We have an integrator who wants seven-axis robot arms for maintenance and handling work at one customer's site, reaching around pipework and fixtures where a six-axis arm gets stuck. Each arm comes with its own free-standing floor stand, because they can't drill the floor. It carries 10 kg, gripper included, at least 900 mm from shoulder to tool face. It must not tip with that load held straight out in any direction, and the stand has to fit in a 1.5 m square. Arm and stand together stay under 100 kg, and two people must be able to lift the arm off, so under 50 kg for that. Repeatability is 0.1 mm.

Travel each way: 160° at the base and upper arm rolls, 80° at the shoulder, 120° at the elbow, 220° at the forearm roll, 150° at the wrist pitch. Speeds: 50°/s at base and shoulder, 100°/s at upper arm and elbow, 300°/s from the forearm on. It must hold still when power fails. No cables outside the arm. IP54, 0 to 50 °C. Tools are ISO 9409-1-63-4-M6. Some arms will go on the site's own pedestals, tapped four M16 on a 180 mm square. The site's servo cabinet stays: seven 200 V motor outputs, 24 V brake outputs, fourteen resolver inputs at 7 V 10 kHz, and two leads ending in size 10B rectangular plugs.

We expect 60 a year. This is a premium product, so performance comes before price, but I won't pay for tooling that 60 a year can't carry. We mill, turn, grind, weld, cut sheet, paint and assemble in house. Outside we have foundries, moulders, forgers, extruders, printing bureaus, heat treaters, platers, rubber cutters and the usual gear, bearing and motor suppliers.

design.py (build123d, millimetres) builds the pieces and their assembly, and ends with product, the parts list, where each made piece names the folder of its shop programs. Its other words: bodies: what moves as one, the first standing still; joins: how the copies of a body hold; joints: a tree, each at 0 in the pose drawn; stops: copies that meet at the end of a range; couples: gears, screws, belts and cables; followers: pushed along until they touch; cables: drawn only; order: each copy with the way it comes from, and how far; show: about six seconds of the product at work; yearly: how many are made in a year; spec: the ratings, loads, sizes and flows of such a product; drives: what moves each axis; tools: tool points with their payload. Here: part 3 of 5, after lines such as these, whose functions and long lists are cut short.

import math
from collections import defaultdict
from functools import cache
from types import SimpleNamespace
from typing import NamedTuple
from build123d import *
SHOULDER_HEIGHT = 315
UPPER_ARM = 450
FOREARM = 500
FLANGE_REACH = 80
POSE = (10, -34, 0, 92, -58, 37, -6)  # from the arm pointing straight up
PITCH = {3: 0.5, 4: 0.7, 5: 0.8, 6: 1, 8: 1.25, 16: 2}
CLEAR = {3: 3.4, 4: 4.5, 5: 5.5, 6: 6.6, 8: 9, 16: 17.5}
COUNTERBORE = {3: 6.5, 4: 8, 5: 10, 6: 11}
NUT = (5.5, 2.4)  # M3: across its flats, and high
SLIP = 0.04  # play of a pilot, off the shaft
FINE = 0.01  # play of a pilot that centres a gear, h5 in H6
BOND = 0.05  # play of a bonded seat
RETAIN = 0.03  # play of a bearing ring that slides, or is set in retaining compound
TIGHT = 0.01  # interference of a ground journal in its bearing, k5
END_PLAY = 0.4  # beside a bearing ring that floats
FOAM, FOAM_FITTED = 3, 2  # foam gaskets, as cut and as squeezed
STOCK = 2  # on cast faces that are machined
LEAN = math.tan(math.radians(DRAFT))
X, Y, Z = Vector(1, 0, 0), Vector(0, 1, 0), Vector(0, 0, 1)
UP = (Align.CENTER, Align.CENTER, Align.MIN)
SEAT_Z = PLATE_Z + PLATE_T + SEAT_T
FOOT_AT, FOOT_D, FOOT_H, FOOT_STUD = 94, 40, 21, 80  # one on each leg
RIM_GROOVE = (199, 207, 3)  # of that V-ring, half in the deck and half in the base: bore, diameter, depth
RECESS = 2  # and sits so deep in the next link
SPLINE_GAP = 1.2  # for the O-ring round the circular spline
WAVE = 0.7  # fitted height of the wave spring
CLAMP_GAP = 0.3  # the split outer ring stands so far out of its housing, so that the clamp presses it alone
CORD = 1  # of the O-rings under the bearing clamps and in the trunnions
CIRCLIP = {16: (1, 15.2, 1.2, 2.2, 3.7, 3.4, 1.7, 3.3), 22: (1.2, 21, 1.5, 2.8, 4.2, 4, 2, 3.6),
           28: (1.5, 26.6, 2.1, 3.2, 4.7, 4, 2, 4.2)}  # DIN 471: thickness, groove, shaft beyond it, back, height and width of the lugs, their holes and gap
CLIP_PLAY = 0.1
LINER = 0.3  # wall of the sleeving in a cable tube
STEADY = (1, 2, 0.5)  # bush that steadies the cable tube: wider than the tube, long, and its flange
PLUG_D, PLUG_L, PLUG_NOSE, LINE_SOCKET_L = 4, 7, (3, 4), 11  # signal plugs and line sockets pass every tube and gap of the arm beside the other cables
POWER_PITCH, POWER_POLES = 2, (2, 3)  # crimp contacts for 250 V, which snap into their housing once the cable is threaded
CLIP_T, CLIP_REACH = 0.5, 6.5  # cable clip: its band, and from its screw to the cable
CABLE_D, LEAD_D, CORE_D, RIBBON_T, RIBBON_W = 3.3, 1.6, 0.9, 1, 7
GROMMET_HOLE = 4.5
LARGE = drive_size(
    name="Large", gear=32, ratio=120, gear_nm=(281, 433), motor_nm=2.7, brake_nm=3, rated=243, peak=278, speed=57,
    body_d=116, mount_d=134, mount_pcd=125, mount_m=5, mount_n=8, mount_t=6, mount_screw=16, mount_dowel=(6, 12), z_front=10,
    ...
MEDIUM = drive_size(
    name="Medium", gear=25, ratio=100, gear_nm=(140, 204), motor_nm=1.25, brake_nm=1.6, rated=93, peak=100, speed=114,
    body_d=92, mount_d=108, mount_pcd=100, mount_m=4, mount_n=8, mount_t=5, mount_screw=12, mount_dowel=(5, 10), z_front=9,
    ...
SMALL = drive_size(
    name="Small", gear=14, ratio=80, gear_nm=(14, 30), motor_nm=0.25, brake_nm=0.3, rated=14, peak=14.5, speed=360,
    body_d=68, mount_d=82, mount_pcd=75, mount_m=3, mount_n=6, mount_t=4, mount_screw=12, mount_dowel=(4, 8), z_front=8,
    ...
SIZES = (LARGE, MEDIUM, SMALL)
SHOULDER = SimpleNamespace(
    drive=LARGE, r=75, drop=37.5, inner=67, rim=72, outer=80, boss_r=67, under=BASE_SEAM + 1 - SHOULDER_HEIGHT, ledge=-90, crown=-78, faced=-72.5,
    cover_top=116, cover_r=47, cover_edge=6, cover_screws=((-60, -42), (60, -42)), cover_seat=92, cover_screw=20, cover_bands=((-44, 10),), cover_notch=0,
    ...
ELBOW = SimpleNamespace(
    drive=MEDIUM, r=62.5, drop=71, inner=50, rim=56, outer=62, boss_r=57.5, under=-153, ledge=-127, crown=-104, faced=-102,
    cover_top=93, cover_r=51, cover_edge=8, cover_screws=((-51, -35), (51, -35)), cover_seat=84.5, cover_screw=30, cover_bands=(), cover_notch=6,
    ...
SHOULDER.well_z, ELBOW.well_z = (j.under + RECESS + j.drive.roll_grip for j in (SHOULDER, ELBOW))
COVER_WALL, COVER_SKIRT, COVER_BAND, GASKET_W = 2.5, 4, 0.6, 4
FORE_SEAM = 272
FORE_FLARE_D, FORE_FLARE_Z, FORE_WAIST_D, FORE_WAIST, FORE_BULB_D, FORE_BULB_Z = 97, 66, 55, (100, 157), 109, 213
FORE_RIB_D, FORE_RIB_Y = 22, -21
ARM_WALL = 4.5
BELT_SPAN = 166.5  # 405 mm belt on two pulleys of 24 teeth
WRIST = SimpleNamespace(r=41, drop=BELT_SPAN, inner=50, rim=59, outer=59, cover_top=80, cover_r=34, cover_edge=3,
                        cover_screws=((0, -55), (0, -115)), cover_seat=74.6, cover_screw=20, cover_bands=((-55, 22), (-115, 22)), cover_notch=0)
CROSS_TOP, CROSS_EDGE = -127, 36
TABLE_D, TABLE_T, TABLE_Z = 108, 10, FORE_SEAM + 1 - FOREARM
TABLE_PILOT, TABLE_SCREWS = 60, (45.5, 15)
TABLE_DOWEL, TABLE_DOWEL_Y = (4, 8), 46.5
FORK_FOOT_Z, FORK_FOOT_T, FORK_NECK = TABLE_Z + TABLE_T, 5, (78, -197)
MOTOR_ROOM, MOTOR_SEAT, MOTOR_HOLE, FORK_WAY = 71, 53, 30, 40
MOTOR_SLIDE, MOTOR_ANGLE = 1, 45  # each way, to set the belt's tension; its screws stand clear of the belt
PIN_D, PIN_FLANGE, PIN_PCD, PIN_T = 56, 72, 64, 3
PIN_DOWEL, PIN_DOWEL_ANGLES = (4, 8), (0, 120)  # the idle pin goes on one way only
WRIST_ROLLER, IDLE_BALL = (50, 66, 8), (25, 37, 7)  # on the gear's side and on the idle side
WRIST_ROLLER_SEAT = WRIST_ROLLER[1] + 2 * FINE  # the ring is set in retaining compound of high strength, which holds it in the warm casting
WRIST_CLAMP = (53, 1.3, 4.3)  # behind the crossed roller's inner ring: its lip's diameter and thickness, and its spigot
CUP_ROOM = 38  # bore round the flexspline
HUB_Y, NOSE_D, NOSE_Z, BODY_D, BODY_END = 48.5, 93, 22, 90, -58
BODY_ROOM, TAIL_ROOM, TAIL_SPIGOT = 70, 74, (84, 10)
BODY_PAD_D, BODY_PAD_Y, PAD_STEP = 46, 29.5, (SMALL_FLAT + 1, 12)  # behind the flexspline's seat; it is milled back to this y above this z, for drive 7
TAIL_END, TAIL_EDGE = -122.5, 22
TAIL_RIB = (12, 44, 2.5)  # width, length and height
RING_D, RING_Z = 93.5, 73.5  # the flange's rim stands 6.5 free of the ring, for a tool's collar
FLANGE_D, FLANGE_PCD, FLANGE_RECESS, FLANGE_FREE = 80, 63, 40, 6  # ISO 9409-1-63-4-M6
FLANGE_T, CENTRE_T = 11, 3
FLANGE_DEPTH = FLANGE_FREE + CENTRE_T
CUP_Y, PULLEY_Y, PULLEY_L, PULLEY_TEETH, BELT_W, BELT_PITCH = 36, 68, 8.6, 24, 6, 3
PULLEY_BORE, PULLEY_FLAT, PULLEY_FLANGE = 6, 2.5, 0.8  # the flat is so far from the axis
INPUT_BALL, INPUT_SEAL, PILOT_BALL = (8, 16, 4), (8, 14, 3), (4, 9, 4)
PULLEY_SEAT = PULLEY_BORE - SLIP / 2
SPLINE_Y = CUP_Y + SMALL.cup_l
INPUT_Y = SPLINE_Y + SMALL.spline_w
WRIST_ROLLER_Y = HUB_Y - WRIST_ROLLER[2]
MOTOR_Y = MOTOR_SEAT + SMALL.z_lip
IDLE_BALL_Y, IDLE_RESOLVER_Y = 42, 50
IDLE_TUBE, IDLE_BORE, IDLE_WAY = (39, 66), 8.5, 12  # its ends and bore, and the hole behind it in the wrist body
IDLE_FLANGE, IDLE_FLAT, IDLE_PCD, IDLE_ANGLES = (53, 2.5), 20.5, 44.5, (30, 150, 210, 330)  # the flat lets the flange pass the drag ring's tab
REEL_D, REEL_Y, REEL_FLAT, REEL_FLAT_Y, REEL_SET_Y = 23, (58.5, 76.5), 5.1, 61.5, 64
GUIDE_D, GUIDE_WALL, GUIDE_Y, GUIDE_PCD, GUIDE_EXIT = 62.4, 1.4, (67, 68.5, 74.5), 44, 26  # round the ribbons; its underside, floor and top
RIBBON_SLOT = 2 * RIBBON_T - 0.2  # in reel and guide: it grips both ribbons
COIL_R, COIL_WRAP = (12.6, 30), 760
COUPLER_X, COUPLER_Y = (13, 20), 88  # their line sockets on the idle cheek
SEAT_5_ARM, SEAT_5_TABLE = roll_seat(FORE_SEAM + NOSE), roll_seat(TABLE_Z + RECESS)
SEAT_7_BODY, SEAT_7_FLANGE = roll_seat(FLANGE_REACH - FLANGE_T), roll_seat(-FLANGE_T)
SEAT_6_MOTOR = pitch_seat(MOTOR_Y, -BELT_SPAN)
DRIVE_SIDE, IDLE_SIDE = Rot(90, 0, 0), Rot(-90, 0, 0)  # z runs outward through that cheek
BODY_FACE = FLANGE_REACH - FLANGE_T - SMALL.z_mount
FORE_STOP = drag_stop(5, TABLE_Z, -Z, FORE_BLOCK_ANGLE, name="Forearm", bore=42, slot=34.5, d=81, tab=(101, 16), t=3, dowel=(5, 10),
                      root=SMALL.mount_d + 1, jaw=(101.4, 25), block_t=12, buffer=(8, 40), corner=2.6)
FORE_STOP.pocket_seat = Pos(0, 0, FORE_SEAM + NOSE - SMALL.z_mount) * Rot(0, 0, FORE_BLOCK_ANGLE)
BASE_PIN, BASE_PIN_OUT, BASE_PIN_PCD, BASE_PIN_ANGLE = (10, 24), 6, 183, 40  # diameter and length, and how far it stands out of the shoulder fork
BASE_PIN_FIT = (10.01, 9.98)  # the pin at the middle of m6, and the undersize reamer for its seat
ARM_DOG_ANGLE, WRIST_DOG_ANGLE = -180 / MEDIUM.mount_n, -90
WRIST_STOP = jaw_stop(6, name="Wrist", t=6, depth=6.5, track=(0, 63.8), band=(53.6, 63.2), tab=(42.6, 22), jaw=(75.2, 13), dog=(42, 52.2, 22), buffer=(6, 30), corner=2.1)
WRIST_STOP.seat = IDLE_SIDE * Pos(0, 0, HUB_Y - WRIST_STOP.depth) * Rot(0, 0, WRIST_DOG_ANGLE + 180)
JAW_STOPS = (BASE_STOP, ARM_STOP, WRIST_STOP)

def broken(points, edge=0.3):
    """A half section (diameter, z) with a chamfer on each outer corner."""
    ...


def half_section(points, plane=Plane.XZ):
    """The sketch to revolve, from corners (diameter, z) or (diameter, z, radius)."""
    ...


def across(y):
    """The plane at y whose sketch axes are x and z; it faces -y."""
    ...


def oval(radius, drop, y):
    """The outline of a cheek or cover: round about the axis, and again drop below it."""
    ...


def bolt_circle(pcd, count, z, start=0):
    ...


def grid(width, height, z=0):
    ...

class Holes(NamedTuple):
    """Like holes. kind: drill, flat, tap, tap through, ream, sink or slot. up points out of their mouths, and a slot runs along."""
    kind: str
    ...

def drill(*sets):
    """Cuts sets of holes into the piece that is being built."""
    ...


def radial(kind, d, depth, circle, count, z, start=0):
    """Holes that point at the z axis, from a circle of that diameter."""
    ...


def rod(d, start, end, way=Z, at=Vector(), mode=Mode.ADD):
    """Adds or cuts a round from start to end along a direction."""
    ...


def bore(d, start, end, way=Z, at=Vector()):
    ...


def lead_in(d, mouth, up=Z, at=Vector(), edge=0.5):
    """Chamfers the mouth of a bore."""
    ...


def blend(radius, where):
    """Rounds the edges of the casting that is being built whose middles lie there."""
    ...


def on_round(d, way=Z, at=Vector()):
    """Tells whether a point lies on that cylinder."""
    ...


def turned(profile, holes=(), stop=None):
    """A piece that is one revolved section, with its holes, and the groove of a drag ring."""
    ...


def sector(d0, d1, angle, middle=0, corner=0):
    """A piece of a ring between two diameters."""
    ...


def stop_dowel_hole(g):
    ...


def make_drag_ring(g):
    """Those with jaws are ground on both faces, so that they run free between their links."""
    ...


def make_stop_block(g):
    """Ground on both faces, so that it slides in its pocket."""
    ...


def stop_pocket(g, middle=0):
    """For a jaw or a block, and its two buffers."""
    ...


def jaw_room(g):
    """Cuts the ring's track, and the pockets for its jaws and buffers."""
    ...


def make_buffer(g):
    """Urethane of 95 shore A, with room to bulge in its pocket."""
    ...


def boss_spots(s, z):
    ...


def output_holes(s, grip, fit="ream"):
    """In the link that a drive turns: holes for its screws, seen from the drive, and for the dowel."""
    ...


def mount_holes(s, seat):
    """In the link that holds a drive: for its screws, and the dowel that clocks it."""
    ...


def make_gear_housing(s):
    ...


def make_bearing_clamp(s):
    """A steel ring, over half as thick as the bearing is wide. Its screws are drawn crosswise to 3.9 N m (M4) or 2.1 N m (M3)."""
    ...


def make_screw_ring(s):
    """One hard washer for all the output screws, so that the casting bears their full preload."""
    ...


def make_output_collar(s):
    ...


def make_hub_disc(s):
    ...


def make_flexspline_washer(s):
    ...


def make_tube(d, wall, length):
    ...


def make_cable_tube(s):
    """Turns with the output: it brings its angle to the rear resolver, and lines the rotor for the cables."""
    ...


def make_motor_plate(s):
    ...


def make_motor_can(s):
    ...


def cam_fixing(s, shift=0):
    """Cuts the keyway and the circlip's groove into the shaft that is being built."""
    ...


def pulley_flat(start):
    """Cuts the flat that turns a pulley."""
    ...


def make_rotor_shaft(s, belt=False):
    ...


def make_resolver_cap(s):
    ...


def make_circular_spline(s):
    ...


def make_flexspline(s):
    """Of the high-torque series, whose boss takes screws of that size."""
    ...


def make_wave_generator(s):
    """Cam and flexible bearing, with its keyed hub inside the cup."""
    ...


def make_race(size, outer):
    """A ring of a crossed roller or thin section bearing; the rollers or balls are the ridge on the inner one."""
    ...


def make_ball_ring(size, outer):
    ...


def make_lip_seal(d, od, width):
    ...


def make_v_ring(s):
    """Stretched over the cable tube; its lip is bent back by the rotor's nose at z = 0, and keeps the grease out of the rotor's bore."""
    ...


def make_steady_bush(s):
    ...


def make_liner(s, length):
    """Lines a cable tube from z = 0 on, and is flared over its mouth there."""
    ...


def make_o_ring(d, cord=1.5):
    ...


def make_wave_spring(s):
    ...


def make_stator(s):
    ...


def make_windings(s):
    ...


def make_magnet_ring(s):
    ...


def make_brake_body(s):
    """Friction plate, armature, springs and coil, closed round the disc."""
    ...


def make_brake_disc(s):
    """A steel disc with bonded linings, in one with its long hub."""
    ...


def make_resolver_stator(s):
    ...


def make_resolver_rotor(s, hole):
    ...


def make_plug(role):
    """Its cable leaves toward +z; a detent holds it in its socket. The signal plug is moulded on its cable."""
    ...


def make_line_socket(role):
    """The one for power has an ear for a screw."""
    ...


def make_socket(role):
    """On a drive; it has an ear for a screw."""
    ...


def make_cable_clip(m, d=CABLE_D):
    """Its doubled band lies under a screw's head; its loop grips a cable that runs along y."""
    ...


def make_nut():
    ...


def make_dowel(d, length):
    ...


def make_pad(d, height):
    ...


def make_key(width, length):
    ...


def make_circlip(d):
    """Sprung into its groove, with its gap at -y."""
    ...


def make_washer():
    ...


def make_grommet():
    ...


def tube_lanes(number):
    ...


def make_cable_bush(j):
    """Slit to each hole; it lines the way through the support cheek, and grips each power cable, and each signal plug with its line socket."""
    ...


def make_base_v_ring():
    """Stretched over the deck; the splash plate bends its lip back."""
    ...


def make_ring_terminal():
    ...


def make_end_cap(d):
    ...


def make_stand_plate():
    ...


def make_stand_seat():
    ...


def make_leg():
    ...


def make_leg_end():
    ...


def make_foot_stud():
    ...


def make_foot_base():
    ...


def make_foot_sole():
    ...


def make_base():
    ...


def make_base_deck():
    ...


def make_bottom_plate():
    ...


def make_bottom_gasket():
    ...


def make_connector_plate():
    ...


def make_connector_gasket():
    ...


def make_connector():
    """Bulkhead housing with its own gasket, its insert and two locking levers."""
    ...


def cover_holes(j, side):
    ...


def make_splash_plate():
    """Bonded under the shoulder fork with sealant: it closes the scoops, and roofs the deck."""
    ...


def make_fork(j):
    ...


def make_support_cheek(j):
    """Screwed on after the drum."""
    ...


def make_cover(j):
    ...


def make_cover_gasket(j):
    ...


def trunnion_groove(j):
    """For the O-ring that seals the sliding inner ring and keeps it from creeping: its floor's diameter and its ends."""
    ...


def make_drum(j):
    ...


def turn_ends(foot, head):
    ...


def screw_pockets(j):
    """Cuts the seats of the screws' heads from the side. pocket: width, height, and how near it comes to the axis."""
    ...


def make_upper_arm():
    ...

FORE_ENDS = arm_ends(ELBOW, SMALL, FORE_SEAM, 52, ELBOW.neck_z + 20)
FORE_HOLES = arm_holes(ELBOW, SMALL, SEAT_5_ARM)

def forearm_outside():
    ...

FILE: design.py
def forearm_room():
    """The core, with its prints."""
    waist, bulb, seat = FORE_WAIST_D - 2 * ARM_WALL, FORE_BULB_D - 2 * ARM_WALL - 1, SMALL.body_d - 2 * STOCK
    with BuildPart() as room:
        revolve(half_section([(0, 25), (48, 25), (48, 72), (54, 80), (waist, FORE_WAIST[0], 30), (waist, FORE_WAIST[1] + 1, 35), (bulb, FORE_BULB_Z + 2, 25), (bulb, 248, 8), (seat, 248),
                              (seat, FORE_SEAM + 35), (0, FORE_SEAM + 35)]), Axis.Z)
        rod(FORE_RIB_D - 2 * ARM_WALL, 82, 175, at=Vector(0, FORE_RIB_Y))
    return room.part


def make_forearm():
    with BuildPart() as arm:
        add(forearm_outside())
        add(forearm_room(), mode=Mode.SUBTRACT)
        turn_ends(*FORE_ENDS)
        extrude(FORE_STOP.pocket_seat * stop_pocket(FORE_STOP), amount=FORE_STOP.block_t, mode=Mode.SUBTRACT)
        screw_pockets(ELBOW)  # tall enough to put the screws in from the side
        drill(*FORE_HOLES)
    return arm.part


# ---------------------------------------------------------------- wrist
TABLE_GRIP = SMALL.roll_grip
TABLE_FLOOR = TABLE_Z + RECESS + TABLE_GRIP
TABLE_SPOTS = grid(2 * TABLE_SCREWS[0], 2 * TABLE_SCREWS[1], FORK_FOOT_Z)
TABLE_DOWEL_SPOT = Vector(0, TABLE_DOWEL_Y, FORK_FOOT_Z)
TABLE_PROFILE = broken([(12, TABLE_Z + RECESS), (SMALL.collar_d, TABLE_Z + RECESS), (SMALL.collar_d, TABLE_Z), (TABLE_D, TABLE_Z), (TABLE_D, FORK_FOOT_Z), (TABLE_PILOT, FORK_FOOT_Z),
                        (TABLE_PILOT, FORK_FOOT_Z - RECESS), (SMALL.collar_d, FORK_FOOT_Z - RECESS), (SMALL.collar_d, TABLE_FLOOR), (12, TABLE_FLOOR)], 0.5)
TABLE_HOLES = [*[h.on(SEAT_5_TABLE) for h in output_holes(SMALL, TABLE_GRIP, "slot")], Holes("tap through", 4, TABLE_T, TABLE_SPOTS), stop_dowel_hole(FORE_STOP),
               Holes("ream", TABLE_DOWEL[0], TABLE_DOWEL[1] / 2 + 0.2, [TABLE_DOWEL_SPOT])]


def make_turntable():
    return turned(TABLE_PROFILE, TABLE_HOLES, FORE_STOP)


MOTOR_AT = Vector(0, 0, -BELT_SPAN)


def wrist_fork_outside():
    j, shelf, side = WRIST, FORK_FOOT_Z + FORK_FOOT_T, WRIST.rim + STOCK + 1
    with BuildPart() as fork:
        with BuildSketch(Plane.XY.offset(TABLE_Z)):  # both cheeks, with draft between them
            Rectangle(110, 2 * side)
            wide = j.inner + 60 * LEAN
            Polygon((0, -j.inner), (60, -wide), (60, wide), (0, j.inner), (-60, wide), (-60, -wide), align=None, mode=Mode.SUBTRACT)
        extrude(amount=j.r + 1 - TABLE_Z)
        with BuildSketch(across(0)) as cross:
            Polygon((-j.r, TABLE_Z), (j.r, TABLE_Z), (j.r, CROSS_TOP - j.r * LEAN), (0, CROSS_TOP), (-j.r, CROSS_TOP - j.r * LEAN), align=None)
            fillet([v for v in cross.vertices() if v.Y > TABLE_Z + 1 and abs(v.X) > 1], CROSS_EDGE)
        extrude(amount=j.inner + 2, both=True)
        blend(5, lambda p: abs(abs(p.Y) - j.inner) < 1 and abs(p.X) < j.r + 0.1 and TABLE_Z + 1 < p.Z < CROSS_TOP + 0.1)
        extrude(oval(j.r, j.drop, 0), amount=side + 1, both=True, mode=Mode.INTERSECT)
        revolve(half_section([(0, FORK_FOOT_Z - 2 * STOCK - 1), (TABLE_D - 1, FORK_FOOT_Z - 2 * STOCK - 1), (TABLE_D - 1, shelf, 3), FORK_NECK, (FORK_NECK[0], -j.drop), (0, -j.drop)]), Axis.Z)
        fillet([edge for edge in fork.edges().filter_by(GeomType.BSPLINE) if edge.center().Z < -j.drop], 5)
    return fork.part


def wrist_fork_room():
    """The core of the motor's room, with its prints."""
    with BuildPart() as room:
        rod(MOTOR_ROOM, STOCK - MOTOR_SEAT, WRIST.rim + 35, Y, MOTOR_AT)
        fillet(room.faces().sort_by(Axis.Y)[0].edges(), 2.5)
        rod(MOTOR_HOLE, -WRIST.rim - 25, 0, Y, MOTOR_AT)
        rod(FORK_WAY, FORK_FOOT_Z - 25, -BELT_SPAN)
    return room.part


def pin_spots(z):
    return bolt_circle(PIN_PCD, 6, z, 30)


def pin_dowel_spots(z):
    return [p for angle in PIN_DOWEL_ANGLES for p in bolt_circle(PIN_PCD, 1, z, angle)]


COUPLER_CLIPS = [Pos(x, COUPLER_Y, WRIST.rim) * Rot(0, 0, turn) * Pos(-CLIP_REACH, 0, 0) for x, turn in zip(COUPLER_X, (0, 180))]
MOTOR_SPOTS = bolt_circle(SMALL.can_pcd, 4, MOTOR_Y - WRIST.rim, MOTOR_ANGLE)
MOTOR_SLOTS = Holes("drill", CLEAR[3], WRIST.rim - MOTOR_SEAT, MOTOR_SPOTS, -Z).on(SEAT_6_MOTOR)
WRIST_FORK_HOLES = [Holes("drill", CLEAR[4], FORK_FOOT_T + 0.5, TABLE_SPOTS, -Z), Holes("ream", TABLE_DOWEL[0], TABLE_DOWEL[1] / 2 + 0.2, [TABLE_DOWEL_SPOT], -Z), MOTOR_SLOTS,
                    cover_holes(WRIST, -1), cover_holes(WRIST, 1), *[Holes("tap through", 3, WRIST.rim - WRIST.inner, pin_spots(WRIST.rim)).on(side) for side in (DRIVE_SIDE, IDLE_SIDE)],
                    Holes("ream", PIN_DOWEL[0], PIN_DOWEL[1] - PIN_T + 0.2, pin_dowel_spots(WRIST.rim)).on(IDLE_SIDE), Holes("tap", 3, 6, [c.position for c in COUPLER_CLIPS]).on(IDLE_SIDE)]
FACET = (60, 22)


def make_wrist_fork():
    j = WRIST
    with BuildPart() as fork:
        add(wrist_fork_outside())
        add(wrist_fork_room(), mode=Mode.SUBTRACT)
        pilot, low = TABLE_PILOT - SLIP, FORK_FOOT_Z - RECESS + 0.2
        revolve(half_section([(0, low), (pilot - 1, low), (pilot, low + 0.5), (pilot, FORK_FOOT_Z), (150, FORK_FOOT_Z), (150, low - 10), (0, low - 10)]), Axis.Z, mode=Mode.SUBTRACT)
        for side in (-1, 1):
            split(bisect_by=Plane(Y * side * j.rim, z_dir=Y * side), keep=Keep.BOTTOM)
            lead_in(PIN_D, j.rim, Y * side)
            with Locations((side * (j.r + 10), 0, FORK_FOOT_Z + FORK_FOOT_T)):  # facets for the screws' heads
                Box(20, 1.5 * FACET[0], FACET[1], align=UP, mode=Mode.SUBTRACT)
        bore(PIN_D, -j.rim, j.rim, Y)
        bore(MOTOR_ROOM - 1, -MOTOR_SEAT, 0, Y, MOTOR_AT)
        with BuildSketch(across(-MOTOR_SEAT)):  # the motor slides in these to tension the belt
            with Locations(*[(p.X, p.Z) for p in MOTOR_SLOTS.spots]):
                SlotCenterToCenter(2 * MOTOR_SLIDE, CLEAR[3], rotation=90)
        extrude(amount=MOTOR_SLOTS.depth, mode=Mode.SUBTRACT)
        drill(*WRIST_FORK_HOLES)
    return fork.part


PIN_TOP = WRIST.rim + PIN_T
PIN_RIM = [(PIN_D - SLIP, WRIST.rim), (PIN_FLANGE, WRIST.rim), (PIN_FLANGE, PIN_TOP)]
PIN_HOLES = Holes("drill", CLEAR[3], PIN_T, pin_spots(PIN_TOP))
# The crossed roller holds flexspline and circular spline in line. The spline's screws clamp its inner ring between the gear pin and the wrist bearing clamp.
CLAMP_BACK, CLAMP_TOP = WRIST_ROLLER_Y - WRIST_CLAMP[1], WRIST_ROLLER_Y + WRIST_CLAMP[2]
GEAR_PIN_END, ROLLER_RELIEF = CLAMP_TOP + CLAMP_GAP, CLAMP_BACK - END_PLAY
WRIST_CLAMP_PROFILE = broken([(CUP_ROOM, CLAMP_BACK), (WRIST_CLAMP[0], CLAMP_BACK), (WRIST_CLAMP[0], WRIST_ROLLER_Y), (WRIST_ROLLER[0] - SLIP, WRIST_ROLLER_Y),
                              (WRIST_ROLLER[0] - SLIP, CLAMP_TOP), (CUP_ROOM, CLAMP_TOP)], 0.2)
WRIST_CLAMP_HOLES = [Holes("tap through", 3, CLAMP_TOP - CLAMP_BACK, bolt_circle(SMALL.spline_pcd, SMALL.spline_n, CLAMP_TOP))]
GEAR_PIN_PROFILE = broken([(WRIST_ROLLER[0] - FINE, GEAR_PIN_END), (WRIST_ROLLER[0] - FINE, HUB_Y), (WRIST_CLAMP[0] + 1, HUB_Y), (WRIST_CLAMP[0] + 1, WRIST.inner + 0.5), (PIN_D - SLIP, WRIST.inner + 0.5),
                           *PIN_RIM, (SMALL.spline_d + FINE, PIN_TOP), (SMALL.spline_d + FINE, SPLINE_Y), (CUP_ROOM, SPLINE_Y), (CUP_ROOM, GEAR_PIN_END)])
GEAR_PIN_HOLES = [PIN_HOLES, Holes("drill", CLEAR[3], SPLINE_Y - GEAR_PIN_END, bolt_circle(SMALL.spline_pcd, SMALL.spline_n, SPLINE_Y))]
# The idle bearing and the output resolver share one shaft, ground in one setting, and one bore. The bearing's outer ring floats.
IDLE_PIN_END, IDLE_PIN_STEP = IDLE_BALL_Y + 0.3, HUB_Y - WRIST_STOP.depth + WRIST_STOP.t + END_PLAY
IDLE_FLOAT, IDLE_LIP = IDLE_BALL_Y + IDLE_BALL[2] + END_PLAY, IDLE_RESOLVER_Y + SMALL.resolver_w
IDLE_PIN_PROFILE = broken([(IDLE_BALL[1] + RETAIN, IDLE_PIN_END), (WRIST_STOP.dog[1], IDLE_PIN_END), (WRIST_STOP.dog[1], IDLE_PIN_STEP), (PIN_D - SLIP, IDLE_PIN_STEP), *PIN_RIM,
                           (SMALL.resolver_d - 2, PIN_TOP), (SMALL.resolver_d - 2, IDLE_LIP), (SMALL.resolver_d + BOND, IDLE_LIP), (SMALL.resolver_d + BOND, IDLE_FLOAT), (IDLE_BALL[1] + RETAIN, IDLE_FLOAT)])
GUIDE_SPOTS, GUIDE_GRIP = bolt_circle(GUIDE_PCD, 3, PIN_TOP, 90), 3
IDLE_PIN_HOLES = [PIN_HOLES, Holes("ream", PIN_DOWEL[0], PIN_T + 0.5, pin_dowel_spots(PIN_TOP)), Holes("tap", 3, 6, GUIDE_SPOTS)]
IDLE_FLANGE_Y, IDLE_ROTOR_Y = IDLE_TUBE[0] + IDLE_FLANGE[1], IDLE_RESOLVER_Y + 1
IDLE_ROUNDS = [(IDLE_FLANGE[0] - FINE, IDLE_TUBE[0], IDLE_FLANGE_Y), (IDLE_BALL[0] + 1.5 * TIGHT, IDLE_BALL_Y, IDLE_BALL_Y + IDLE_BALL[2]), (SMALL.tube[0], IDLE_ROTOR_Y, IDLE_TUBE[1])]
IDLE_TUBE_PROFILE = broken([(IDLE_BORE, IDLE_TUBE[0]), IDLE_ROUNDS[0][:2], IDLE_ROUNDS[0][::2], (IDLE_BALL[0] + 3, IDLE_FLANGE_Y), (IDLE_BALL[0] + 3, IDLE_BALL_Y), IDLE_ROUNDS[1][:2], IDLE_ROUNDS[1][::2],
                            (SMALL.tube[0] + 3, IDLE_ROUNDS[1][2]), (SMALL.tube[0] + 3, IDLE_ROTOR_Y), IDLE_ROUNDS[2][:2], IDLE_ROUNDS[2][::2], (IDLE_BORE, IDLE_TUBE[1])])
IDLE_SPOTS = [p for angle in IDLE_ANGLES for p in bolt_circle(IDLE_PCD, 1, IDLE_FLANGE_Y, angle)]
IDLE_TUBE_HOLES = [Holes("drill", CLEAR[3], IDLE_FLANGE[1], IDLE_SPOTS), Holes("sink", 6.8, 0, IDLE_SPOTS)]
REEL_TURN = Rot(0, 0, -COIL_WRAP)  # its slot and its set screw lie along x
REEL_NUT = Plane((6.7, 0, REEL_SET_Y), x_dir=Z, z_dir=X).location
INPUT_TOP, INPUT_LIP = INPUT_Y + INPUT_BALL[2], WRIST.rim + PIN_T + SPLINE_GAP
SEAL_TOP = INPUT_TOP + 0.2 + INPUT_SEAL[2]

INPUT_PLATE_PROFILE = broken([(INPUT_BALL[1] + 2 * FINE, INPUT_Y + 0.5), (CUP_ROOM, INPUT_Y + 0.5), (CUP_ROOM, INPUT_Y), (SMALL.spline_d - FINE, INPUT_Y), (SMALL.spline_d - FINE, INPUT_LIP),
                              (SMALL.spline_d + 5, INPUT_LIP), (SMALL.spline_d + 5, INPUT_TOP), (24, INPUT_TOP), (24, SEAL_TOP), (INPUT_SEAL[1], SEAL_TOP), (INPUT_SEAL[1], INPUT_TOP),
                              (INPUT_BALL[1] + 2 * FINE, INPUT_TOP)])
INPUT_PLATE_HOLES = [Holes("drill", CLEAR[3], INPUT_BALL[2], bolt_circle(SMALL.spline_pcd, SMALL.spline_n, INPUT_TOP))]
WASHER_Y = CUP_Y + SMALL.boss_t
PILOT_Y = WASHER_Y + SMALL.washer_t - PILOT_BALL[2]
PILOT_WASHER_PROFILE = broken([(0, CUP_Y - 2.5), (SMALL.boss_bore - FINE, CUP_Y - 2.5), (SMALL.boss_bore - FINE, WASHER_Y), (SMALL.boss_d, WASHER_Y), (SMALL.boss_d, PILOT_Y + PILOT_BALL[2]),
                               (PILOT_BALL[1] + RETAIN, PILOT_Y + PILOT_BALL[2]), (PILOT_BALL[1] + RETAIN, PILOT_Y), (7, PILOT_Y), (7, PILOT_Y - 1), (0, PILOT_Y - 1)], 0.25)
PILOT_WASHER_HOLES = [Holes("drill", CLEAR[SMALL.boss_m], SMALL.washer_t, boss_spots(SMALL, WASHER_Y + SMALL.washer_t))]
GEAR_SHIFT = CUP_Y - SMALL.z_cup  # from a drive's z to the wrist gear's y
PILOT_SEAT, PILOT_END = PILOT_BALL[0] - SLIP / 2, PILOT_Y + PILOT_BALL[2] + END_PLAY
INPUT_ROUNDS = [(PILOT_SEAT, PILOT_Y, PILOT_END), (SMALL.cam_bore - FINE, SMALL.z_nose + GEAR_SHIFT, SMALL.z_shoulder + GEAR_SHIFT), (INPUT_BALL[0] + TIGHT, INPUT_Y, PULLEY_Y)]
INPUT_SHAFT_PROFILE = broken([(0, PILOT_Y), (PILOT_SEAT, PILOT_Y), (PILOT_SEAT, PILOT_END), (5.4, PILOT_END), (5.4, INPUT_ROUNDS[1][1]), INPUT_ROUNDS[1][:2], INPUT_ROUNDS[1][::2],
                              (SMALL.cam_bore + 3, INPUT_ROUNDS[1][2]), (SMALL.cam_bore + 3, INPUT_Y - 0.5), (10, INPUT_Y - 0.5), (10, INPUT_Y), INPUT_ROUNDS[2][:2], INPUT_ROUNDS[2][::2],
                              (PULLEY_SEAT, PULLEY_Y), (PULLEY_SEAT, PULLEY_Y + PULLEY_L), (0, PULLEY_Y + PULLEY_L)], 0.25)


def make_gear_pin():
    return turned(GEAR_PIN_PROFILE, GEAR_PIN_HOLES)


def make_wrist_clamp():
    return turned(WRIST_CLAMP_PROFILE, WRIST_CLAMP_HOLES)


def wrist_dog_outline():
    """The boss round the idle bearing, and the dog on it."""
    boss, reach, angle = WRIST_STOP.dog
    with BuildSketch() as outline:
        Circle(boss / 2)
        add(sector(boss - 2, reach + 1, angle, WRIST_DOG_ANGLE))
        fillet([v for v in outline.vertices() if on_round(boss)(Vector(v))], 1.6)
    return outline.sketch


def make_idle_pin():
    with BuildPart() as pin:
        add(turned(IDLE_PIN_PROFILE, IDLE_PIN_HOLES))
        with BuildSketch():
            Circle(PIN_D / 2)
            add(wrist_dog_outline(), mode=Mode.SUBTRACT)
        extrude(amount=IDLE_PIN_STEP, mode=Mode.SUBTRACT)
    return pin.part


def make_cable_reel():
    """Turns with the wrist body. The ribbons are folded square in its hollow, and leave by the slot that grips them."""
    hole = SMALL.tube[0] + 0.2
    with BuildPart() as reel:
        with BuildSketch(Plane.XY.offset(GUIDE_Y[1])):
            Circle(REEL_D / 2)
            Circle(hole / 2, mode=Mode.SUBTRACT)
            Rectangle(REEL_D, RIBBON_SLOT, align=(Align.MIN, Align.CENTER), mode=Mode.SUBTRACT)
        extrude(amount=REEL_Y[1] - GUIDE_Y[1])
        fillet(reel.edges().filter_by(Axis.Z).group_by(Axis.X)[-1], 2.7)
        revolve(half_section([(hole, REEL_Y[0]), (REEL_D, REEL_Y[0]), (REEL_D, GUIDE_Y[1]), (IDLE_BORE, GUIDE_Y[1]), (IDLE_BORE, IDLE_TUBE[1]), (hole, IDLE_TUBE[1])]), Axis.Z)
        with Locations(REEL_NUT * Pos(0.6 * NUT[0], 0, NUT[1] / 2 - 0.1)):  # the set screw's nut slides in from the end
            Box(REEL_D, NUT[0] + 0.3, NUT[1] + 0.2, align=(Align.MAX, Align.CENTER, Align.CENTER), mode=Mode.SUBTRACT)
        drill(*radial("drill", CLEAR[3], REEL_D / 2 - 4, REEL_D, 1, REEL_SET_Y))
    return reel.part


def make_cable_guide():
    """A cup round the ribbons' coil, on three posts; they leave by a slot that grips them."""
    (under, floor, top), rim = GUIDE_Y, GUIDE_D / 2 + GUIDE_WALL
    with BuildPart() as guide:
        with BuildSketch(Plane.XY.offset(under)):
            Circle(rim)
            with Locations((rim, 0)):
                Rectangle(rim / 2, GUIDE_EXIT, align=(Align.MAX, Align.MIN))
            Circle(REEL_D / 2 + 0.5, mode=Mode.SUBTRACT)
        extrude(amount=top - under)
        with BuildSketch(Plane.XY.offset(floor)):
            Circle(GUIDE_D / 2)
            with Locations((COIL_R[1] + RIBBON_SLOT / 2, 0)):
                Rectangle(RIBBON_SLOT, GUIDE_EXIT, align=(Align.MAX, Align.MIN))
                Rectangle(3 * RIBBON_SLOT, GUIDE_EXIT - 11, align=(Align.MAX, Align.MIN))
        extrude(amount=top - floor, mode=Mode.SUBTRACT)
        for spot in GUIDE_SPOTS:
            rod(9.5, 0, under - PIN_TOP, at=spot)
        heads = [p + Z * (floor - PIN_TOP) for p in GUIDE_SPOTS]
        drill(Holes("flat", COUNTERBORE[3], floor - PIN_TOP - GUIDE_GRIP, heads), Holes("drill", CLEAR[3], floor - PIN_TOP, heads))
    return guide.part


def make_input_plate():
    return turned(INPUT_PLATE_PROFILE, INPUT_PLATE_HOLES)


def make_pilot_washer():
    return turned(PILOT_WASHER_PROFILE, PILOT_WASHER_HOLES)


def make_input_shaft():
    with BuildPart() as shaft:
        revolve(half_section(INPUT_SHAFT_PROFILE), Axis.Z)
        cam_fixing(SMALL, GEAR_SHIFT)
        pulley_flat(PULLEY_Y)
    return shaft.part


def make_idle_tube():
    """Centred in the wrist body by its flange; it carries the idle bearing, the resolver's rotor and the reel, each on a shoulder."""
    with BuildPart() as tube:
        add(turned(IDLE_TUBE_PROFILE, IDLE_TUBE_HOLES))
        split(bisect_by=across(IDLE_FLAT), keep=Keep.TOP)
        with Locations(REEL_TURN * Pos(REEL_FLAT, 0, REEL_FLAT_Y)):
            Box(2, IDLE_BORE, IDLE_BORE, align=(Align.MIN, Align.CENTER, Align.MIN), mode=Mode.SUBTRACT)
    return tube.part


PULLEY_D = PULLEY_TEETH * BELT_PITCH / math.pi - 0.76
BELT_Z = (PULLEY_L - BELT_W) / 2
PULLEY_SET = Vector(PULLEY_D / 2, 0, PULLEY_L / 2)


def make_pulley():
    """With one flange. The two face each other across the belt, so that it slides on from the side."""
    d = PULLEY_D
    with BuildPart() as pulley:
        revolve(half_section([(0, 0), (d + 5, 0), (d + 5, PULLEY_FLANGE), (d, PULLEY_FLANGE), (d, PULLEY_L), (0, PULLEY_L)]), Axis.Z)
        with BuildSketch(Plane.XY.offset(PULLEY_FLANGE)):
            with PolarLocations(d / 2 - 0.2, PULLEY_TEETH):
                Circle(1)
        extrude(amount=PULLEY_L, mode=Mode.SUBTRACT)
        with BuildSketch():
            Circle(PULLEY_BORE / 2)
            split(bisect_by=Plane.YZ.offset(PULLEY_FLAT), keep=Keep.BOTTOM)
        extrude(amount=PULLEY_L, mode=Mode.SUBTRACT)
        drill(Holes("tap through", 3, d / 2, [PULLEY_SET], X))
    return pulley.part


def make_belt():
    with BuildPart() as belt:
        with BuildSketch(Plane.XY.offset(BELT_Z)):
            with Locations((0, -BELT_SPAN / 2)):
                SlotCenterToCenter(BELT_SPAN, PULLEY_D + 2.4, rotation=90)
                SlotCenterToCenter(BELT_SPAN, PULLEY_D, rotation=90, mode=Mode.SUBTRACT)
                with GridLocations(PULLEY_D, BELT_PITCH, 2, 50):  # teeth of the free runs
                    Circle(0.95)
        extrude(amount=BELT_W)
    return belt.part


def wrist_body_outside():
    low, top = BODY_END - TAIL_SPIGOT[1] - STOCK - 1, BODY_FACE + STOCK + 1
    with BuildPart() as body:
        revolve(half_section([(0, low), (BODY_D, low), (BODY_D, NOSE_Z - 14), (NOSE_D, NOSE_Z, 10), (NOSE_D, top), (0, top)]), Axis.Z)
        rod(2 * WRIST.r, -HUB_Y - STOCK - 1, HUB_Y + STOCK + 1, Y)
        fillet(body.edges().filter_by(GeomType.BSPLINE), 4)
    return body.part


def wrist_body_room():
    """The core, with its prints."""
    with BuildPart() as room:
        revolve(half_section([(0, -100), (TAIL_ROOM, -100), (TAIL_ROOM, -44), (BODY_ROOM, -36), (BODY_ROOM, 34), (SMALL.body_d - 2 * STOCK, 40), (SMALL.body_d - 2 * STOCK, 90), (0, 90)]), Axis.Z)
        bore(BODY_PAD_D, BODY_PAD_Y, HUB_Y, -Y)  # pad behind the flexspline's seat
    return room.part


TAIL_SCREW_Z = BODY_END - TAIL_SPIGOT[1] / 2
WRIST_BODY_HOLES = [*mount_holes(SMALL, SEAT_7_BODY), Holes("tap through", 3, 12, [p - Z * IDLE_FLANGE[1] for p in IDLE_SPOTS]).on(IDLE_SIDE),
                    Holes("tap through", SMALL.boss_m, 8.5, boss_spots(SMALL, CUP_Y)).on(DRIVE_SIDE),
                    Holes("drill", IDLE_WAY, 6, [Vector(0, IDLE_TUBE[0], 0)], Y), Holes("flat", SMALL.boss_bore, 3, [Vector(0, -CUP_Y, 0)], -Y),
                    *radial("tap through", 3, 6, TAIL_SPIGOT[0], 2, TAIL_SCREW_Z, 90)]


def pad_step_outline():
    with BuildSketch() as outline:
        Circle(SMALL.body_d / 2 - 0.05)
        split(bisect_by=across(-PAD_STEP[0]), keep=Keep.BOTTOM)
        fillet(outline.vertices().filter_by(lambda v: v.Y < 1 - PAD_STEP[0]), 8.5)
    return outline.sketch


def make_wrist_body():
    end, (spigot, _) = BODY_END - TAIL_SPIGOT[1], TAIL_SPIGOT
    with BuildPart() as body:
        add(wrist_body_outside())
        add(wrist_body_room(), mode=Mode.SUBTRACT)
        split(bisect_by=Plane.XY.offset(BODY_FACE), keep=Keep.BOTTOM)
        bore(SMALL.body_d, 30, BODY_FACE)
        lead_in(SMALL.body_d, BODY_FACE)
        revolve(half_section([(0, end), (spigot - 1, end), (spigot, end + 0.5), (spigot, BODY_END), (100, BODY_END), (100, end - 10), (0, end - 10)]), Axis.Z, mode=Mode.SUBTRACT)
        for way in (-Y, Y):
            split(bisect_by=Plane(way * HUB_Y, z_dir=way), keep=Keep.BOTTOM)
        extrude(Pos(0, 0, PAD_STEP[1]) * pad_step_outline(), amount=BODY_PAD_D / 2, mode=Mode.SUBTRACT)
        bore(WRIST_ROLLER_SEAT, WRIST_ROLLER_Y, HUB_Y, -Y)
        lead_in(WRIST_ROLLER_SEAT, HUB_Y, -Y)
        bore(WRIST_ROLLER[1] - 5, ROLLER_RELIEF, HUB_Y, -Y)
        bore(CUP_ROOM, CUP_Y, HUB_Y, -Y)
        jaw_room(WRIST_STOP)
        bore(IDLE_FLANGE[0], IDLE_TUBE[0], HUB_Y, Y)
        lead_in(IDLE_FLANGE[0], HUB_Y - WRIST_STOP.depth, Y, edge=0.3)
        drill(*WRIST_BODY_HOLES)
    return body.part


def make_tail_cap():
    inner, ledge = TAIL_SPIGOT[0] + 0.6, BODY_END - TAIL_SPIGOT[1] - FOAM_FITTED
    profile = [(inner, BODY_END), (BODY_D, BODY_END), (BODY_D, TAIL_END, TAIL_EDGE), (0, TAIL_END), (0, TAIL_END + COVER_WALL), (inner, TAIL_END + COVER_WALL, TAIL_EDGE - COVER_WALL),
               (inner, ledge - 6), (TAIL_ROOM, ledge - 1.5), (TAIL_ROOM, ledge), (inner, ledge)]
    with BuildPart() as cap:
        revolve(half_section(profile), Axis.Z)
        with BuildSketch(Plane.YZ.offset(-BODY_D / 2 + 1)):  # rib along one side
            with Locations((0, BODY_END - 1)):
                RectangleRounded(*TAIL_RIB[:2], 2, align=(Align.CENTER, Align.MAX))
        extrude(amount=-1 - TAIL_RIB[2])
        fillet(cap.faces().sort_by(Axis.X)[0].edges(), 1.5)
        drill(*radial("drill", CLEAR[3], 4, BODY_D, 2, TAIL_SCREW_Z, 90), *radial("sink", 6.9, 0, BODY_D, 2, TAIL_SCREW_Z, 90))
    return cap.part


def make_tail_gasket():
    return make_tube(TAIL_SPIGOT[0], (TAIL_SPIGOT[0] - TAIL_ROOM) / 2, FOAM)


RING_SEAT = BODY_FACE + SMALL.mount_t
RING_PROFILE = broken([(SMALL.mount_d + 0.1, BODY_FACE + 0.2), (RING_D, BODY_FACE + 0.2), (RING_D, RING_Z - 2.5), (RING_D - 5, RING_Z), (FLANGE_D + 2, RING_Z), (FLANGE_D + 2, RING_SEAT + 2),
                       (SMALL.body_d + 0.5, RING_SEAT + 2), (SMALL.body_d + 0.5, RING_SEAT), (SMALL.mount_d + 0.1, RING_SEAT)])
RING_HOLES = [Holes("drill", CLEAR[3], 2, bolt_circle(SMALL.mount_pcd, SMALL.mount_n, RING_SEAT + 2))]


def make_nose_ring():
    return turned(RING_PROFILE, RING_HOLES)


FLANGE_PROFILE = broken([(8, -FLANGE_T), (SMALL.collar_d, -FLANGE_T), (SMALL.collar_d, -FLANGE_T - 1.5), (FLANGE_D - SLIP, -FLANGE_T - 1.5), (FLANGE_D - SLIP, 0), (FLANGE_RECESS + 3, 0),
                         (FLANGE_RECESS, -1), (FLANGE_RECESS, -FLANGE_DEPTH), (8, -FLANGE_DEPTH)], 0.5)
FLANGE_HOLES = [*[h.on(SEAT_7_FLANGE) for h in output_holes(SMALL, FLANGE_T - FLANGE_DEPTH, "slot")],
                Holes("tap through", 6, FLANGE_T + 1.5, bolt_circle(FLANGE_PCD, 4, 0)), Holes("ream", 6, 6.5, bolt_circle(FLANGE_PCD, 1, 0, 45))]


def make_tool_flange():
    return turned(FLANGE_PROFILE, FLANGE_HOLES)


CENTRE_D = FLANGE_RECESS - 0.7
CENTRE_HOLES = [Holes(kind, d, CENTRE_T, bolt_circle(SMALL.out_pcd, SMALL.out_n, CENTRE_T)) for kind, d in (("drill", CLEAR[4]), ("sink", 9))]


def make_centre_plate():
    """Closes the cable tube, and leaves the recess its free depth."""
    with BuildPart() as plate:
        Cylinder(CENTRE_D / 2, CENTRE_T, align=UP)
        drill(*CENTRE_HOLES)
    return plate.part


def link_frames():
    frames = [Pos(0, 0, SEAT_Z)]
    for k, (rise, angle) in enumerate(zip((SHOULDER_HEIGHT, 0, UPPER_ARM, 0, FOREARM, 0, FLANGE_REACH), POSE)):
        frames.append(frames[-1] * Pos(0, 0, rise) * (Rot(0, angle, 0) if k % 2 else Rot(0, 0, angle)))
    return frames


FRAME = link_frames()
LINK = ("frame", "shoulder fork", "upper arm", "elbow fork", "forearm", "wrist fork", "wrist body", "tool flange")
AXIS = ("S1 base roll", "S2 shoulder", "S3 upper arm roll", "E1 elbow", "E2 forearm roll", "W1 wrist pitch", "W2 flange roll")
DRIVE_SIZE = (LARGE, LARGE, MEDIUM, MEDIUM, SMALL, SMALL, SMALL)
BLUE, WHITE, GREY = "#a9ccd0 paint", "#ecebe4 paint", "#96968c paint"
FOAM_WHITE = "#e2e1da foam"  # closed cells, one side adhesive


def point(frame, p=Vector()):
    return [round(v, 3) for v in (frame * Pos(p)).position]


def direction(frame, v=Z):
    return [round(c, 6) for c in (frame * Pos(v)).position - frame.position]


# ---------------------------------------------------------------- list of pieces
pieces, builders = {}, {}


def made(name, material, finish, build, *sizes):
    pieces[name], builders[name] = {"folder": name.lower().replace(" ", "_"), "material": material, "finish": finish}, (build, sizes)


def bought(name, what, build, *sizes, **facts):
    pieces[name], builders[name] = {"bought": what, **facts}, (build, sizes)
    return name


def thread(male, d, start, end):
    return {"male": male, "d": d, "pitch": PITCH[d], "from": list(start), "to": list(end)}


def ball_bearing(name, what, size, grams=None, build=make_ball_ring):
    facts = {"material": "bearing steel", "finish": "ground steel", "grams": grams / 2} if grams else {}
    bought(f"{name} outer ring", what, build, size, True, **facts)
    bought(f"{name} inner ring", what, build, size, False, **facts)


def liner(name, s, length):
    bought(name, f"PTFE sleeving {s.tube[0] - 2 * s.tube[1]:g} x {LINER}, one end flared", make_liner, s, length + 0.3, material="PTFE", finish="white plastic")

def list_pieces():
    # All castings are solution treated and aged to T6 before they are machined.
    cast, bar, hard, steel = "aluminium A356", "aluminium 6061-T6", "aluminium 7075-T6", "mild steel S235"
    made("Stand plate", steel, GREY, make_stand_plate)
    made("Stand seat", steel, GREY, make_stand_seat)
    made("Outrigger tube", steel, GREY, make_leg)
    made("Leg end", "free-cutting steel 11SMnPb30", "nickel", make_leg_end)
    made("Base", cast, BLUE, make_base)
    made("Base deck", bar, BLUE, make_base_deck)
    made("Splash plate", "aluminium 5052-H32", BLUE, make_splash_plate)
    bought("Base V ring", f"slim V-ring face seal for a {RIM_GROOVE[0]} shaft, free bore 185, fitted height {RIM_GROOVE[2] + 1}, NBR", make_base_v_ring, material="rubber NBR", finish="black rubber")
    made("Bottom plate", "aluminium 5052-H32", "black paint", make_bottom_plate)
    made("Bottom gasket", "rubber NBR", "black rubber", make_bottom_gasket)
    made("Connector plate", "aluminium 5052-H32", BLUE, make_connector_plate)
    made("Connector gasket", "rubber NBR", "black rubber", make_connector_gasket)
    for name, j in (("Shoulder", SHOULDER), ("Elbow", ELBOW)):
        made(f"{name} fork", cast, BLUE, make_fork, j)
        made(f"{name} support cheek", bar, BLUE, make_support_cheek, j)
        made(f"{name} drum", cast, BLUE, make_drum, j)
        made(f"{name} cover", "PA12", WHITE, make_cover, j)
        made(f"{name} cover gasket", "foam", FOAM_WHITE, make_cover_gasket, j)
        each = len(tube_lanes(j.roll)) // 2
        bought(f"{name} cable bush", f"slit multi-cable grommet for a {j.way_d} hole, {each} x {PLUG_D} and {each} x {CABLE_D}", make_cable_bush, j, material="rubber NBR", finish="black rubber")
        bought(f"{name} trunnion O ring", f"ORING {trunnion_groove(j)[0]}x{CORD}", make_o_ring, trunnion_groove(j)[0], CORD, material="rubber NBR")
        made(f"{j.drive.name} screw ring", "alloy steel 42CrMo4", "blackened steel", make_screw_ring, j.drive)
        ball_bearing(f"{name} trunnion bearing", "thin section bearing {} x {} x {}, four-point, sealed".format(*j.trunnion), j.trunnion, 1.35 * j.trunnion[0], make_race)
        bought(f"{name} well cap", f"sealing end cap {j.well_d} x 5, NBR", make_end_cap, j.well_d, material="rubber NBR", finish="grey rubber")
        bought(f"{name} stop pad", "urethane bumper {} x {}, shore 90 A".format(*j.pad), make_pad, *j.pad[:2], material="urethane rubber", finish="#a9ccd0 rubber")
    bought("Base stop pin", "hardened dowel pin {} m6 x {}, steel, ISO 8734".format(*BASE_PIN), make_dowel, BASE_PIN_FIT[0], BASE_PIN[1], material="hardened steel, 60 HRC", finish="ground steel", grams=14.6)
    made("Forearm drag ring", steel, "zinc steel", make_drag_ring, FORE_STOP)
    made("Forearm stop block", "wear steel 450 HB", "zinc steel", make_stop_block, FORE_STOP)
    for g in JAW_STOPS:
        made(f"{g.name} drag ring", "wear steel 450 HB", "zinc steel", make_drag_ring, g)
    for g in (FORE_STOP, *JAW_STOPS):
        made(f"{g.name} stop buffer", "TPU", "#d9a441 rubber", make_buffer, g)
    made("Upper arm", cast, BLUE, make_upper_arm)
    made("Forearm", cast, BLUE, make_forearm)
    made("Wrist turntable", bar, BLUE, make_turntable)
    made("Wrist fork", cast, BLUE, make_wrist_fork)
    made("Wrist cover", "PA12", WHITE, make_cover, WRIST)
    made("Wrist cover gasket", "foam", FOAM_WHITE, make_cover_gasket, WRIST)
    made("Wrist body", cast, BLUE, make_wrist_body)
    made("Tail cap", "PA12", BLUE, make_tail_cap)
    made("Tail gasket", "foam", FOAM_WHITE, make_tail_gasket)
    made("Nose ring", bar, "aluminium", make_nose_ring)
    made("Tool flange", "stainless steel 303", "polished stainless steel", make_tool_flange)
    made("Centre plate", "steel DC01", "nickel", make_centre_plate)
    made("Wrist gear pin", hard, "aluminium", make_gear_pin)
    made("Wrist idle pin", hard, "aluminium", make_idle_pin)
    made("Wrist input plate", hard, "aluminium", make_input_plate)
    made("Wrist pilot washer", "steel C45", "steel", make_pilot_washer)
    made("Wrist input shaft", "alloy steel 42CrMo4", "ground steel", make_input_shaft)
    made("Wrist bearing clamp", "alloy steel 42CrMo4", "steel", make_wrist_clamp)
    made("Wrist idle tube", "stainless steel 303", "stainless steel", make_idle_tube)
    made("Wrist cable reel", "PA12", "white plastic", make_cable_reel)
    made("Wrist cable guide", "PA12", "white plastic", make_cable_guide)
    made("Belt motor shaft", "alloy steel 42CrMo4", "ground steel", make_rotor_shaft, SMALL, True)
    foot = f"levelling foot M8 x {FOOT_STUD}, base {FOOT_D} with a non-slip rubber sole, 200 kg, tempered stud of class 10.9 with a nylon locking patch"
    bought("Foot stud", foot, make_foot_stud, material="steel", finish="blackened steel", grams=38, threads=[thread(True, 8, Vector(), Z * FOOT_STUD)])
    bought("Foot base", foot, make_foot_base, material="pa6", finish="black plastic", grams=7)
    bought("Foot sole", foot, make_foot_sole, material="rubber NBR", finish="black rubber", grams=2)
    bought("Nut M3", "ISO4032 M3", make_nut, finish="zinc steel")
    bought("Washer M16", "ISO7089 M16", make_washer, finish="zinc steel")
    for name, poles in (("Power", "42 poles and a leading earth, 10 A 250 V"), ("Signal", "108 poles, shielded")):
        bought(f"{name} connector", f"rectangular bulkhead connector size 10B, {poles}, two levers", make_connector, material="aluminium", finish="#2c2c2c paint", grams=170)
    bought("Lead grommet", f"grommet for a {GROMMET_HOLE} hole, bore 3", make_grommet, material="silicone", finish="black rubber")
    bought("Earth terminal", "bare ring terminal 0.25 to 1.5 mm2, M3, toothed", make_ring_terminal, material="copper", finish="tin", grams=0.5)
    for role, kind, poles, colour in (("Power", "rectangular crimp", f"6 poles at {POWER_PITCH} mm pitch, removable contacts, 3 A 250 V", "white"),
                                      ("Signal", "micro circular", f"{PLUG_D} across, 14 poles, shielded", "black")):
        facts = dict(material="PA6", finish=f"{colour} plastic")
        bought(f"{role} plug", f"{kind} cable plug, keyed, with a detent, {poles}", make_plug, role, grams=0.3, **facts)
        bought(f"{role} line socket", f"{kind} cable socket, keyed, {poles}", make_line_socket, role, grams=0.3, **facts)
        bought(f"{role} socket", f"{kind} socket in a block with a fixing ear, keyed, {poles}", make_socket, role, grams=1, **facts)
    bought("Coupler clip", f"P-clip {PLUG_D} mm, coated steel, M3", make_cable_clip, 3, PLUG_D, material="steel", finish="black paint")
    for m in (3, 4):
        bought(f"Cable clip M{m}", f"P-clip {CABLE_D} mm, coated steel, M{m}", make_cable_clip, m, material="steel", finish="black paint")
    bought("Timing pulley", f"timing pulley HTD 3M, {PULLEY_TEETH} teeth, {BELT_W} mm belt, one flange, D bore {PULLEY_BORE}", make_pulley, material="aluminium", finish="aluminium", grams=9,
           threads=[thread(False, 3, PULLEY_SET, Vector(PULLEY_FLAT, 0, PULLEY_SET.Z))])
    bought("Timing belt", f"timing belt HTD 3M, {BELT_W} wide, endless, 405 long, 135 teeth", make_belt, material="rubber CR", finish="black rubber", grams=7)
    ball_bearing("Wrist bearing", "slim crossed roller bearing {} x {} x {}, one-piece rings, sealed, 6.2 kN".format(*WRIST_ROLLER), WRIST_ROLLER, 84, make_race)
    ball_bearing("Wrist idle bearing", "thin section bearing {} x {} x {}, radial, sealed, 2.9 kN".format(*IDLE_BALL), IDLE_BALL, 22, make_race)
    ball_bearing("Input bearing", "ball bearing 618/8, 8 x 16 x 4, open", INPUT_BALL, 3)
    bought("Input seal", "rotary shaft seal {} x {} x {}, slim, nbr".format(*INPUT_SEAL), make_lip_seal, *INPUT_SEAL, material="rubber NBR", finish="black rubber")
    ball_bearing("Pilot bearing", "BEARING 684", PILOT_BALL)
    for s in SIZES:
        n, g = s.name, s.grams
        made(f"{n} gear housing", hard, "aluminium", make_gear_housing, s)
        made(f"{n} bearing clamp", "alloy steel 42CrMo4", "zinc steel", make_bearing_clamp, s)
        made(f"{n} output collar", "steel C45", "blackened steel", make_output_collar, s)
        made(f"{n} hub disc", "alloy steel 42CrMo4", "steel", make_hub_disc, s)
        made(f"{n} flexspline washer", "steel C45", "steel", make_flexspline_washer, s)
        made(f"{n} cable tube", "stainless steel 304", "stainless steel", make_cable_tube, s)
        made(f"{n} motor plate", hard, "aluminium", make_motor_plate, s)
        made(f"{n} motor can", bar, "aluminium", make_motor_can, s)
        made(f"{n} rotor shaft", "alloy steel 42CrMo4", "ground steel", make_rotor_shaft, s)
        made(f"{n} resolver cap", bar, "aluminium", make_resolver_cap, s)
        gear = f"strain wave reducer, high-torque cup component set {s.gear}, {s.ratio} to 1, {s.gear_nm[0]} N m average, {s.gear_nm[1]} N m peak, keyed bore {s.cam_bore}"
        bought(f"{n} circular spline", gear, make_circular_spline, s, material="cast iron", finish="grey steel", grams=g["spline"])
        bought(f"{n} flexspline", gear, make_flexspline, s, material="alloy steel", finish="bright steel", grams=g["cup"])
        bought(f"{n} wave generator", gear, make_wave_generator, s, material="bearing steel", finish="bright steel", grams=g["cam"])
        bought(f"{n} key", "parallel key DIN6885 A {0} x {0} x {1}, steel C45".format(*s.key), make_key, *s.key, material="steel C45", finish="bright steel")
        t, groove, *_ = CIRCLIP[s.cam_bore]
        bought(f"{n} circlip", f"shaft circlip DIN 471 {s.cam_bore} x {t}, groove {groove} x {t + CLIP_PLAY:.1f}", make_circlip, s.cam_bore, material="spring steel", finish="blackened spring steel")
        motor = f"frameless torque motor {s.stator_d} x {s.stack}, bore {s.rotor_bore}, {s.motor_nm} N m, 200 V, with thermistor"
        bought(f"{n} stator", motor, make_stator, s, material="laminated silicon steel", finish="steel", grams=g["stack"])
        bought(f"{n} windings", motor, make_windings, s, material="copper, potted", finish="copper", grams=g["windings"])
        bought(f"{n} magnet rotor", motor, make_magnet_ring, s, material="steel ring with neodymium magnets", finish="nickel", grams=g["rotor"])
        brake = f"spring-applied hollow brake with a steel hub, {s.brake_nm} N m, 24 V, {s.brake_d} x {s.brake_l}"
        bought(f"{n} brake body", brake, make_brake_body, s, material="steel", finish="zinc steel", grams=g["brake"])
        bought(f"{n} brake disc", brake, make_brake_disc, s, material="steel", finish="blackened steel", grams=g["brake"] / 8)
        for role, hole, fit in (("motor", s.resolver_bore, "H6"), ("output", s.tube[0] - 2 * TIGHT, "P6")):
            resolver = f"frameless brushless resolver {s.resolver_d} x {s.resolver_w}, bore {hole:.0f} {fit}, 7 V 10 kHz"
            bought(f"{n} {role} resolver stator", resolver, make_resolver_stator, s, material="laminations and copper", finish="copper", grams=0.6 * g["resolver"])
            bought(f"{n} {role} resolver rotor", resolver, make_resolver_rotor, s, hole, material="laminations and copper", finish="steel", grams=0.4 * g["resolver"])
        roller = "crossed roller bearing {} x {} x {}, split outer ring".format(*s.roller)
        for ring, outer in (("outer", True), ("inner", False)):
            bought(f"{n} crossed roller {ring} ring", roller, make_race, s.roller, outer, material="bearing steel", finish="ground steel")
        ball_bearing(f"{n} rotor bearing", s.ball_name, s.ball, 24 if s is LARGE else None)
        for role, size in (("joint", (s.collar_d, *s.joint_seal)), ("shaft", (s.ball[0], *s.shaft_seal))):
            bought(f"{n} {role} seal", "rotary shaft seal {} x {} x {}, slim, nbr".format(*size), make_lip_seal, *size, material="rubber NBR", finish="black rubber")
        bought(f"{n} V ring", f"V-ring seal V-A for a {s.tube[0]} shaft, NBR", make_v_ring, s, material="rubber NBR", finish="black rubber")
        liner(f"{n} liner", s, s.z_end + s.roll_grip)
        bought(f"{n} steady bush", f"thin flanged plain bush {s.tube[0]} x {s.tube[0] + STEADY[0]} x {STEADY[1]}, plastic", make_steady_bush, s, material="PA6", finish="dark grey plastic")
        bought(f"{n} O ring", f"ORING {s.spline_d}x1.5", make_o_ring, s.spline_d, material="rubber NBR")
        bought(f"{n} clamp O ring", f"ORING {s.roller[1]}x{CORD}", make_o_ring, s.roller[1], CORD, material="rubber NBR")
        bought(f"{n} wave spring", f"bearing preload wave washer {s.ball[1]}, free height 2, fitted {WAVE}", make_wave_spring, s, material="spring steel", finish="blackened steel", flexible=True)


list_pieces()

# ---------------------------------------------------------------- putting it together
# Cap screws are of class 12.9; all but the earth screws are set with thread locker. Machined faces that meet get flange sealant and no paint.
places, bodies, joins, joints, couples, drives, followers, stops = defaultdict(list), {link: [] for link in LINK}, [], [], [], [], [], []
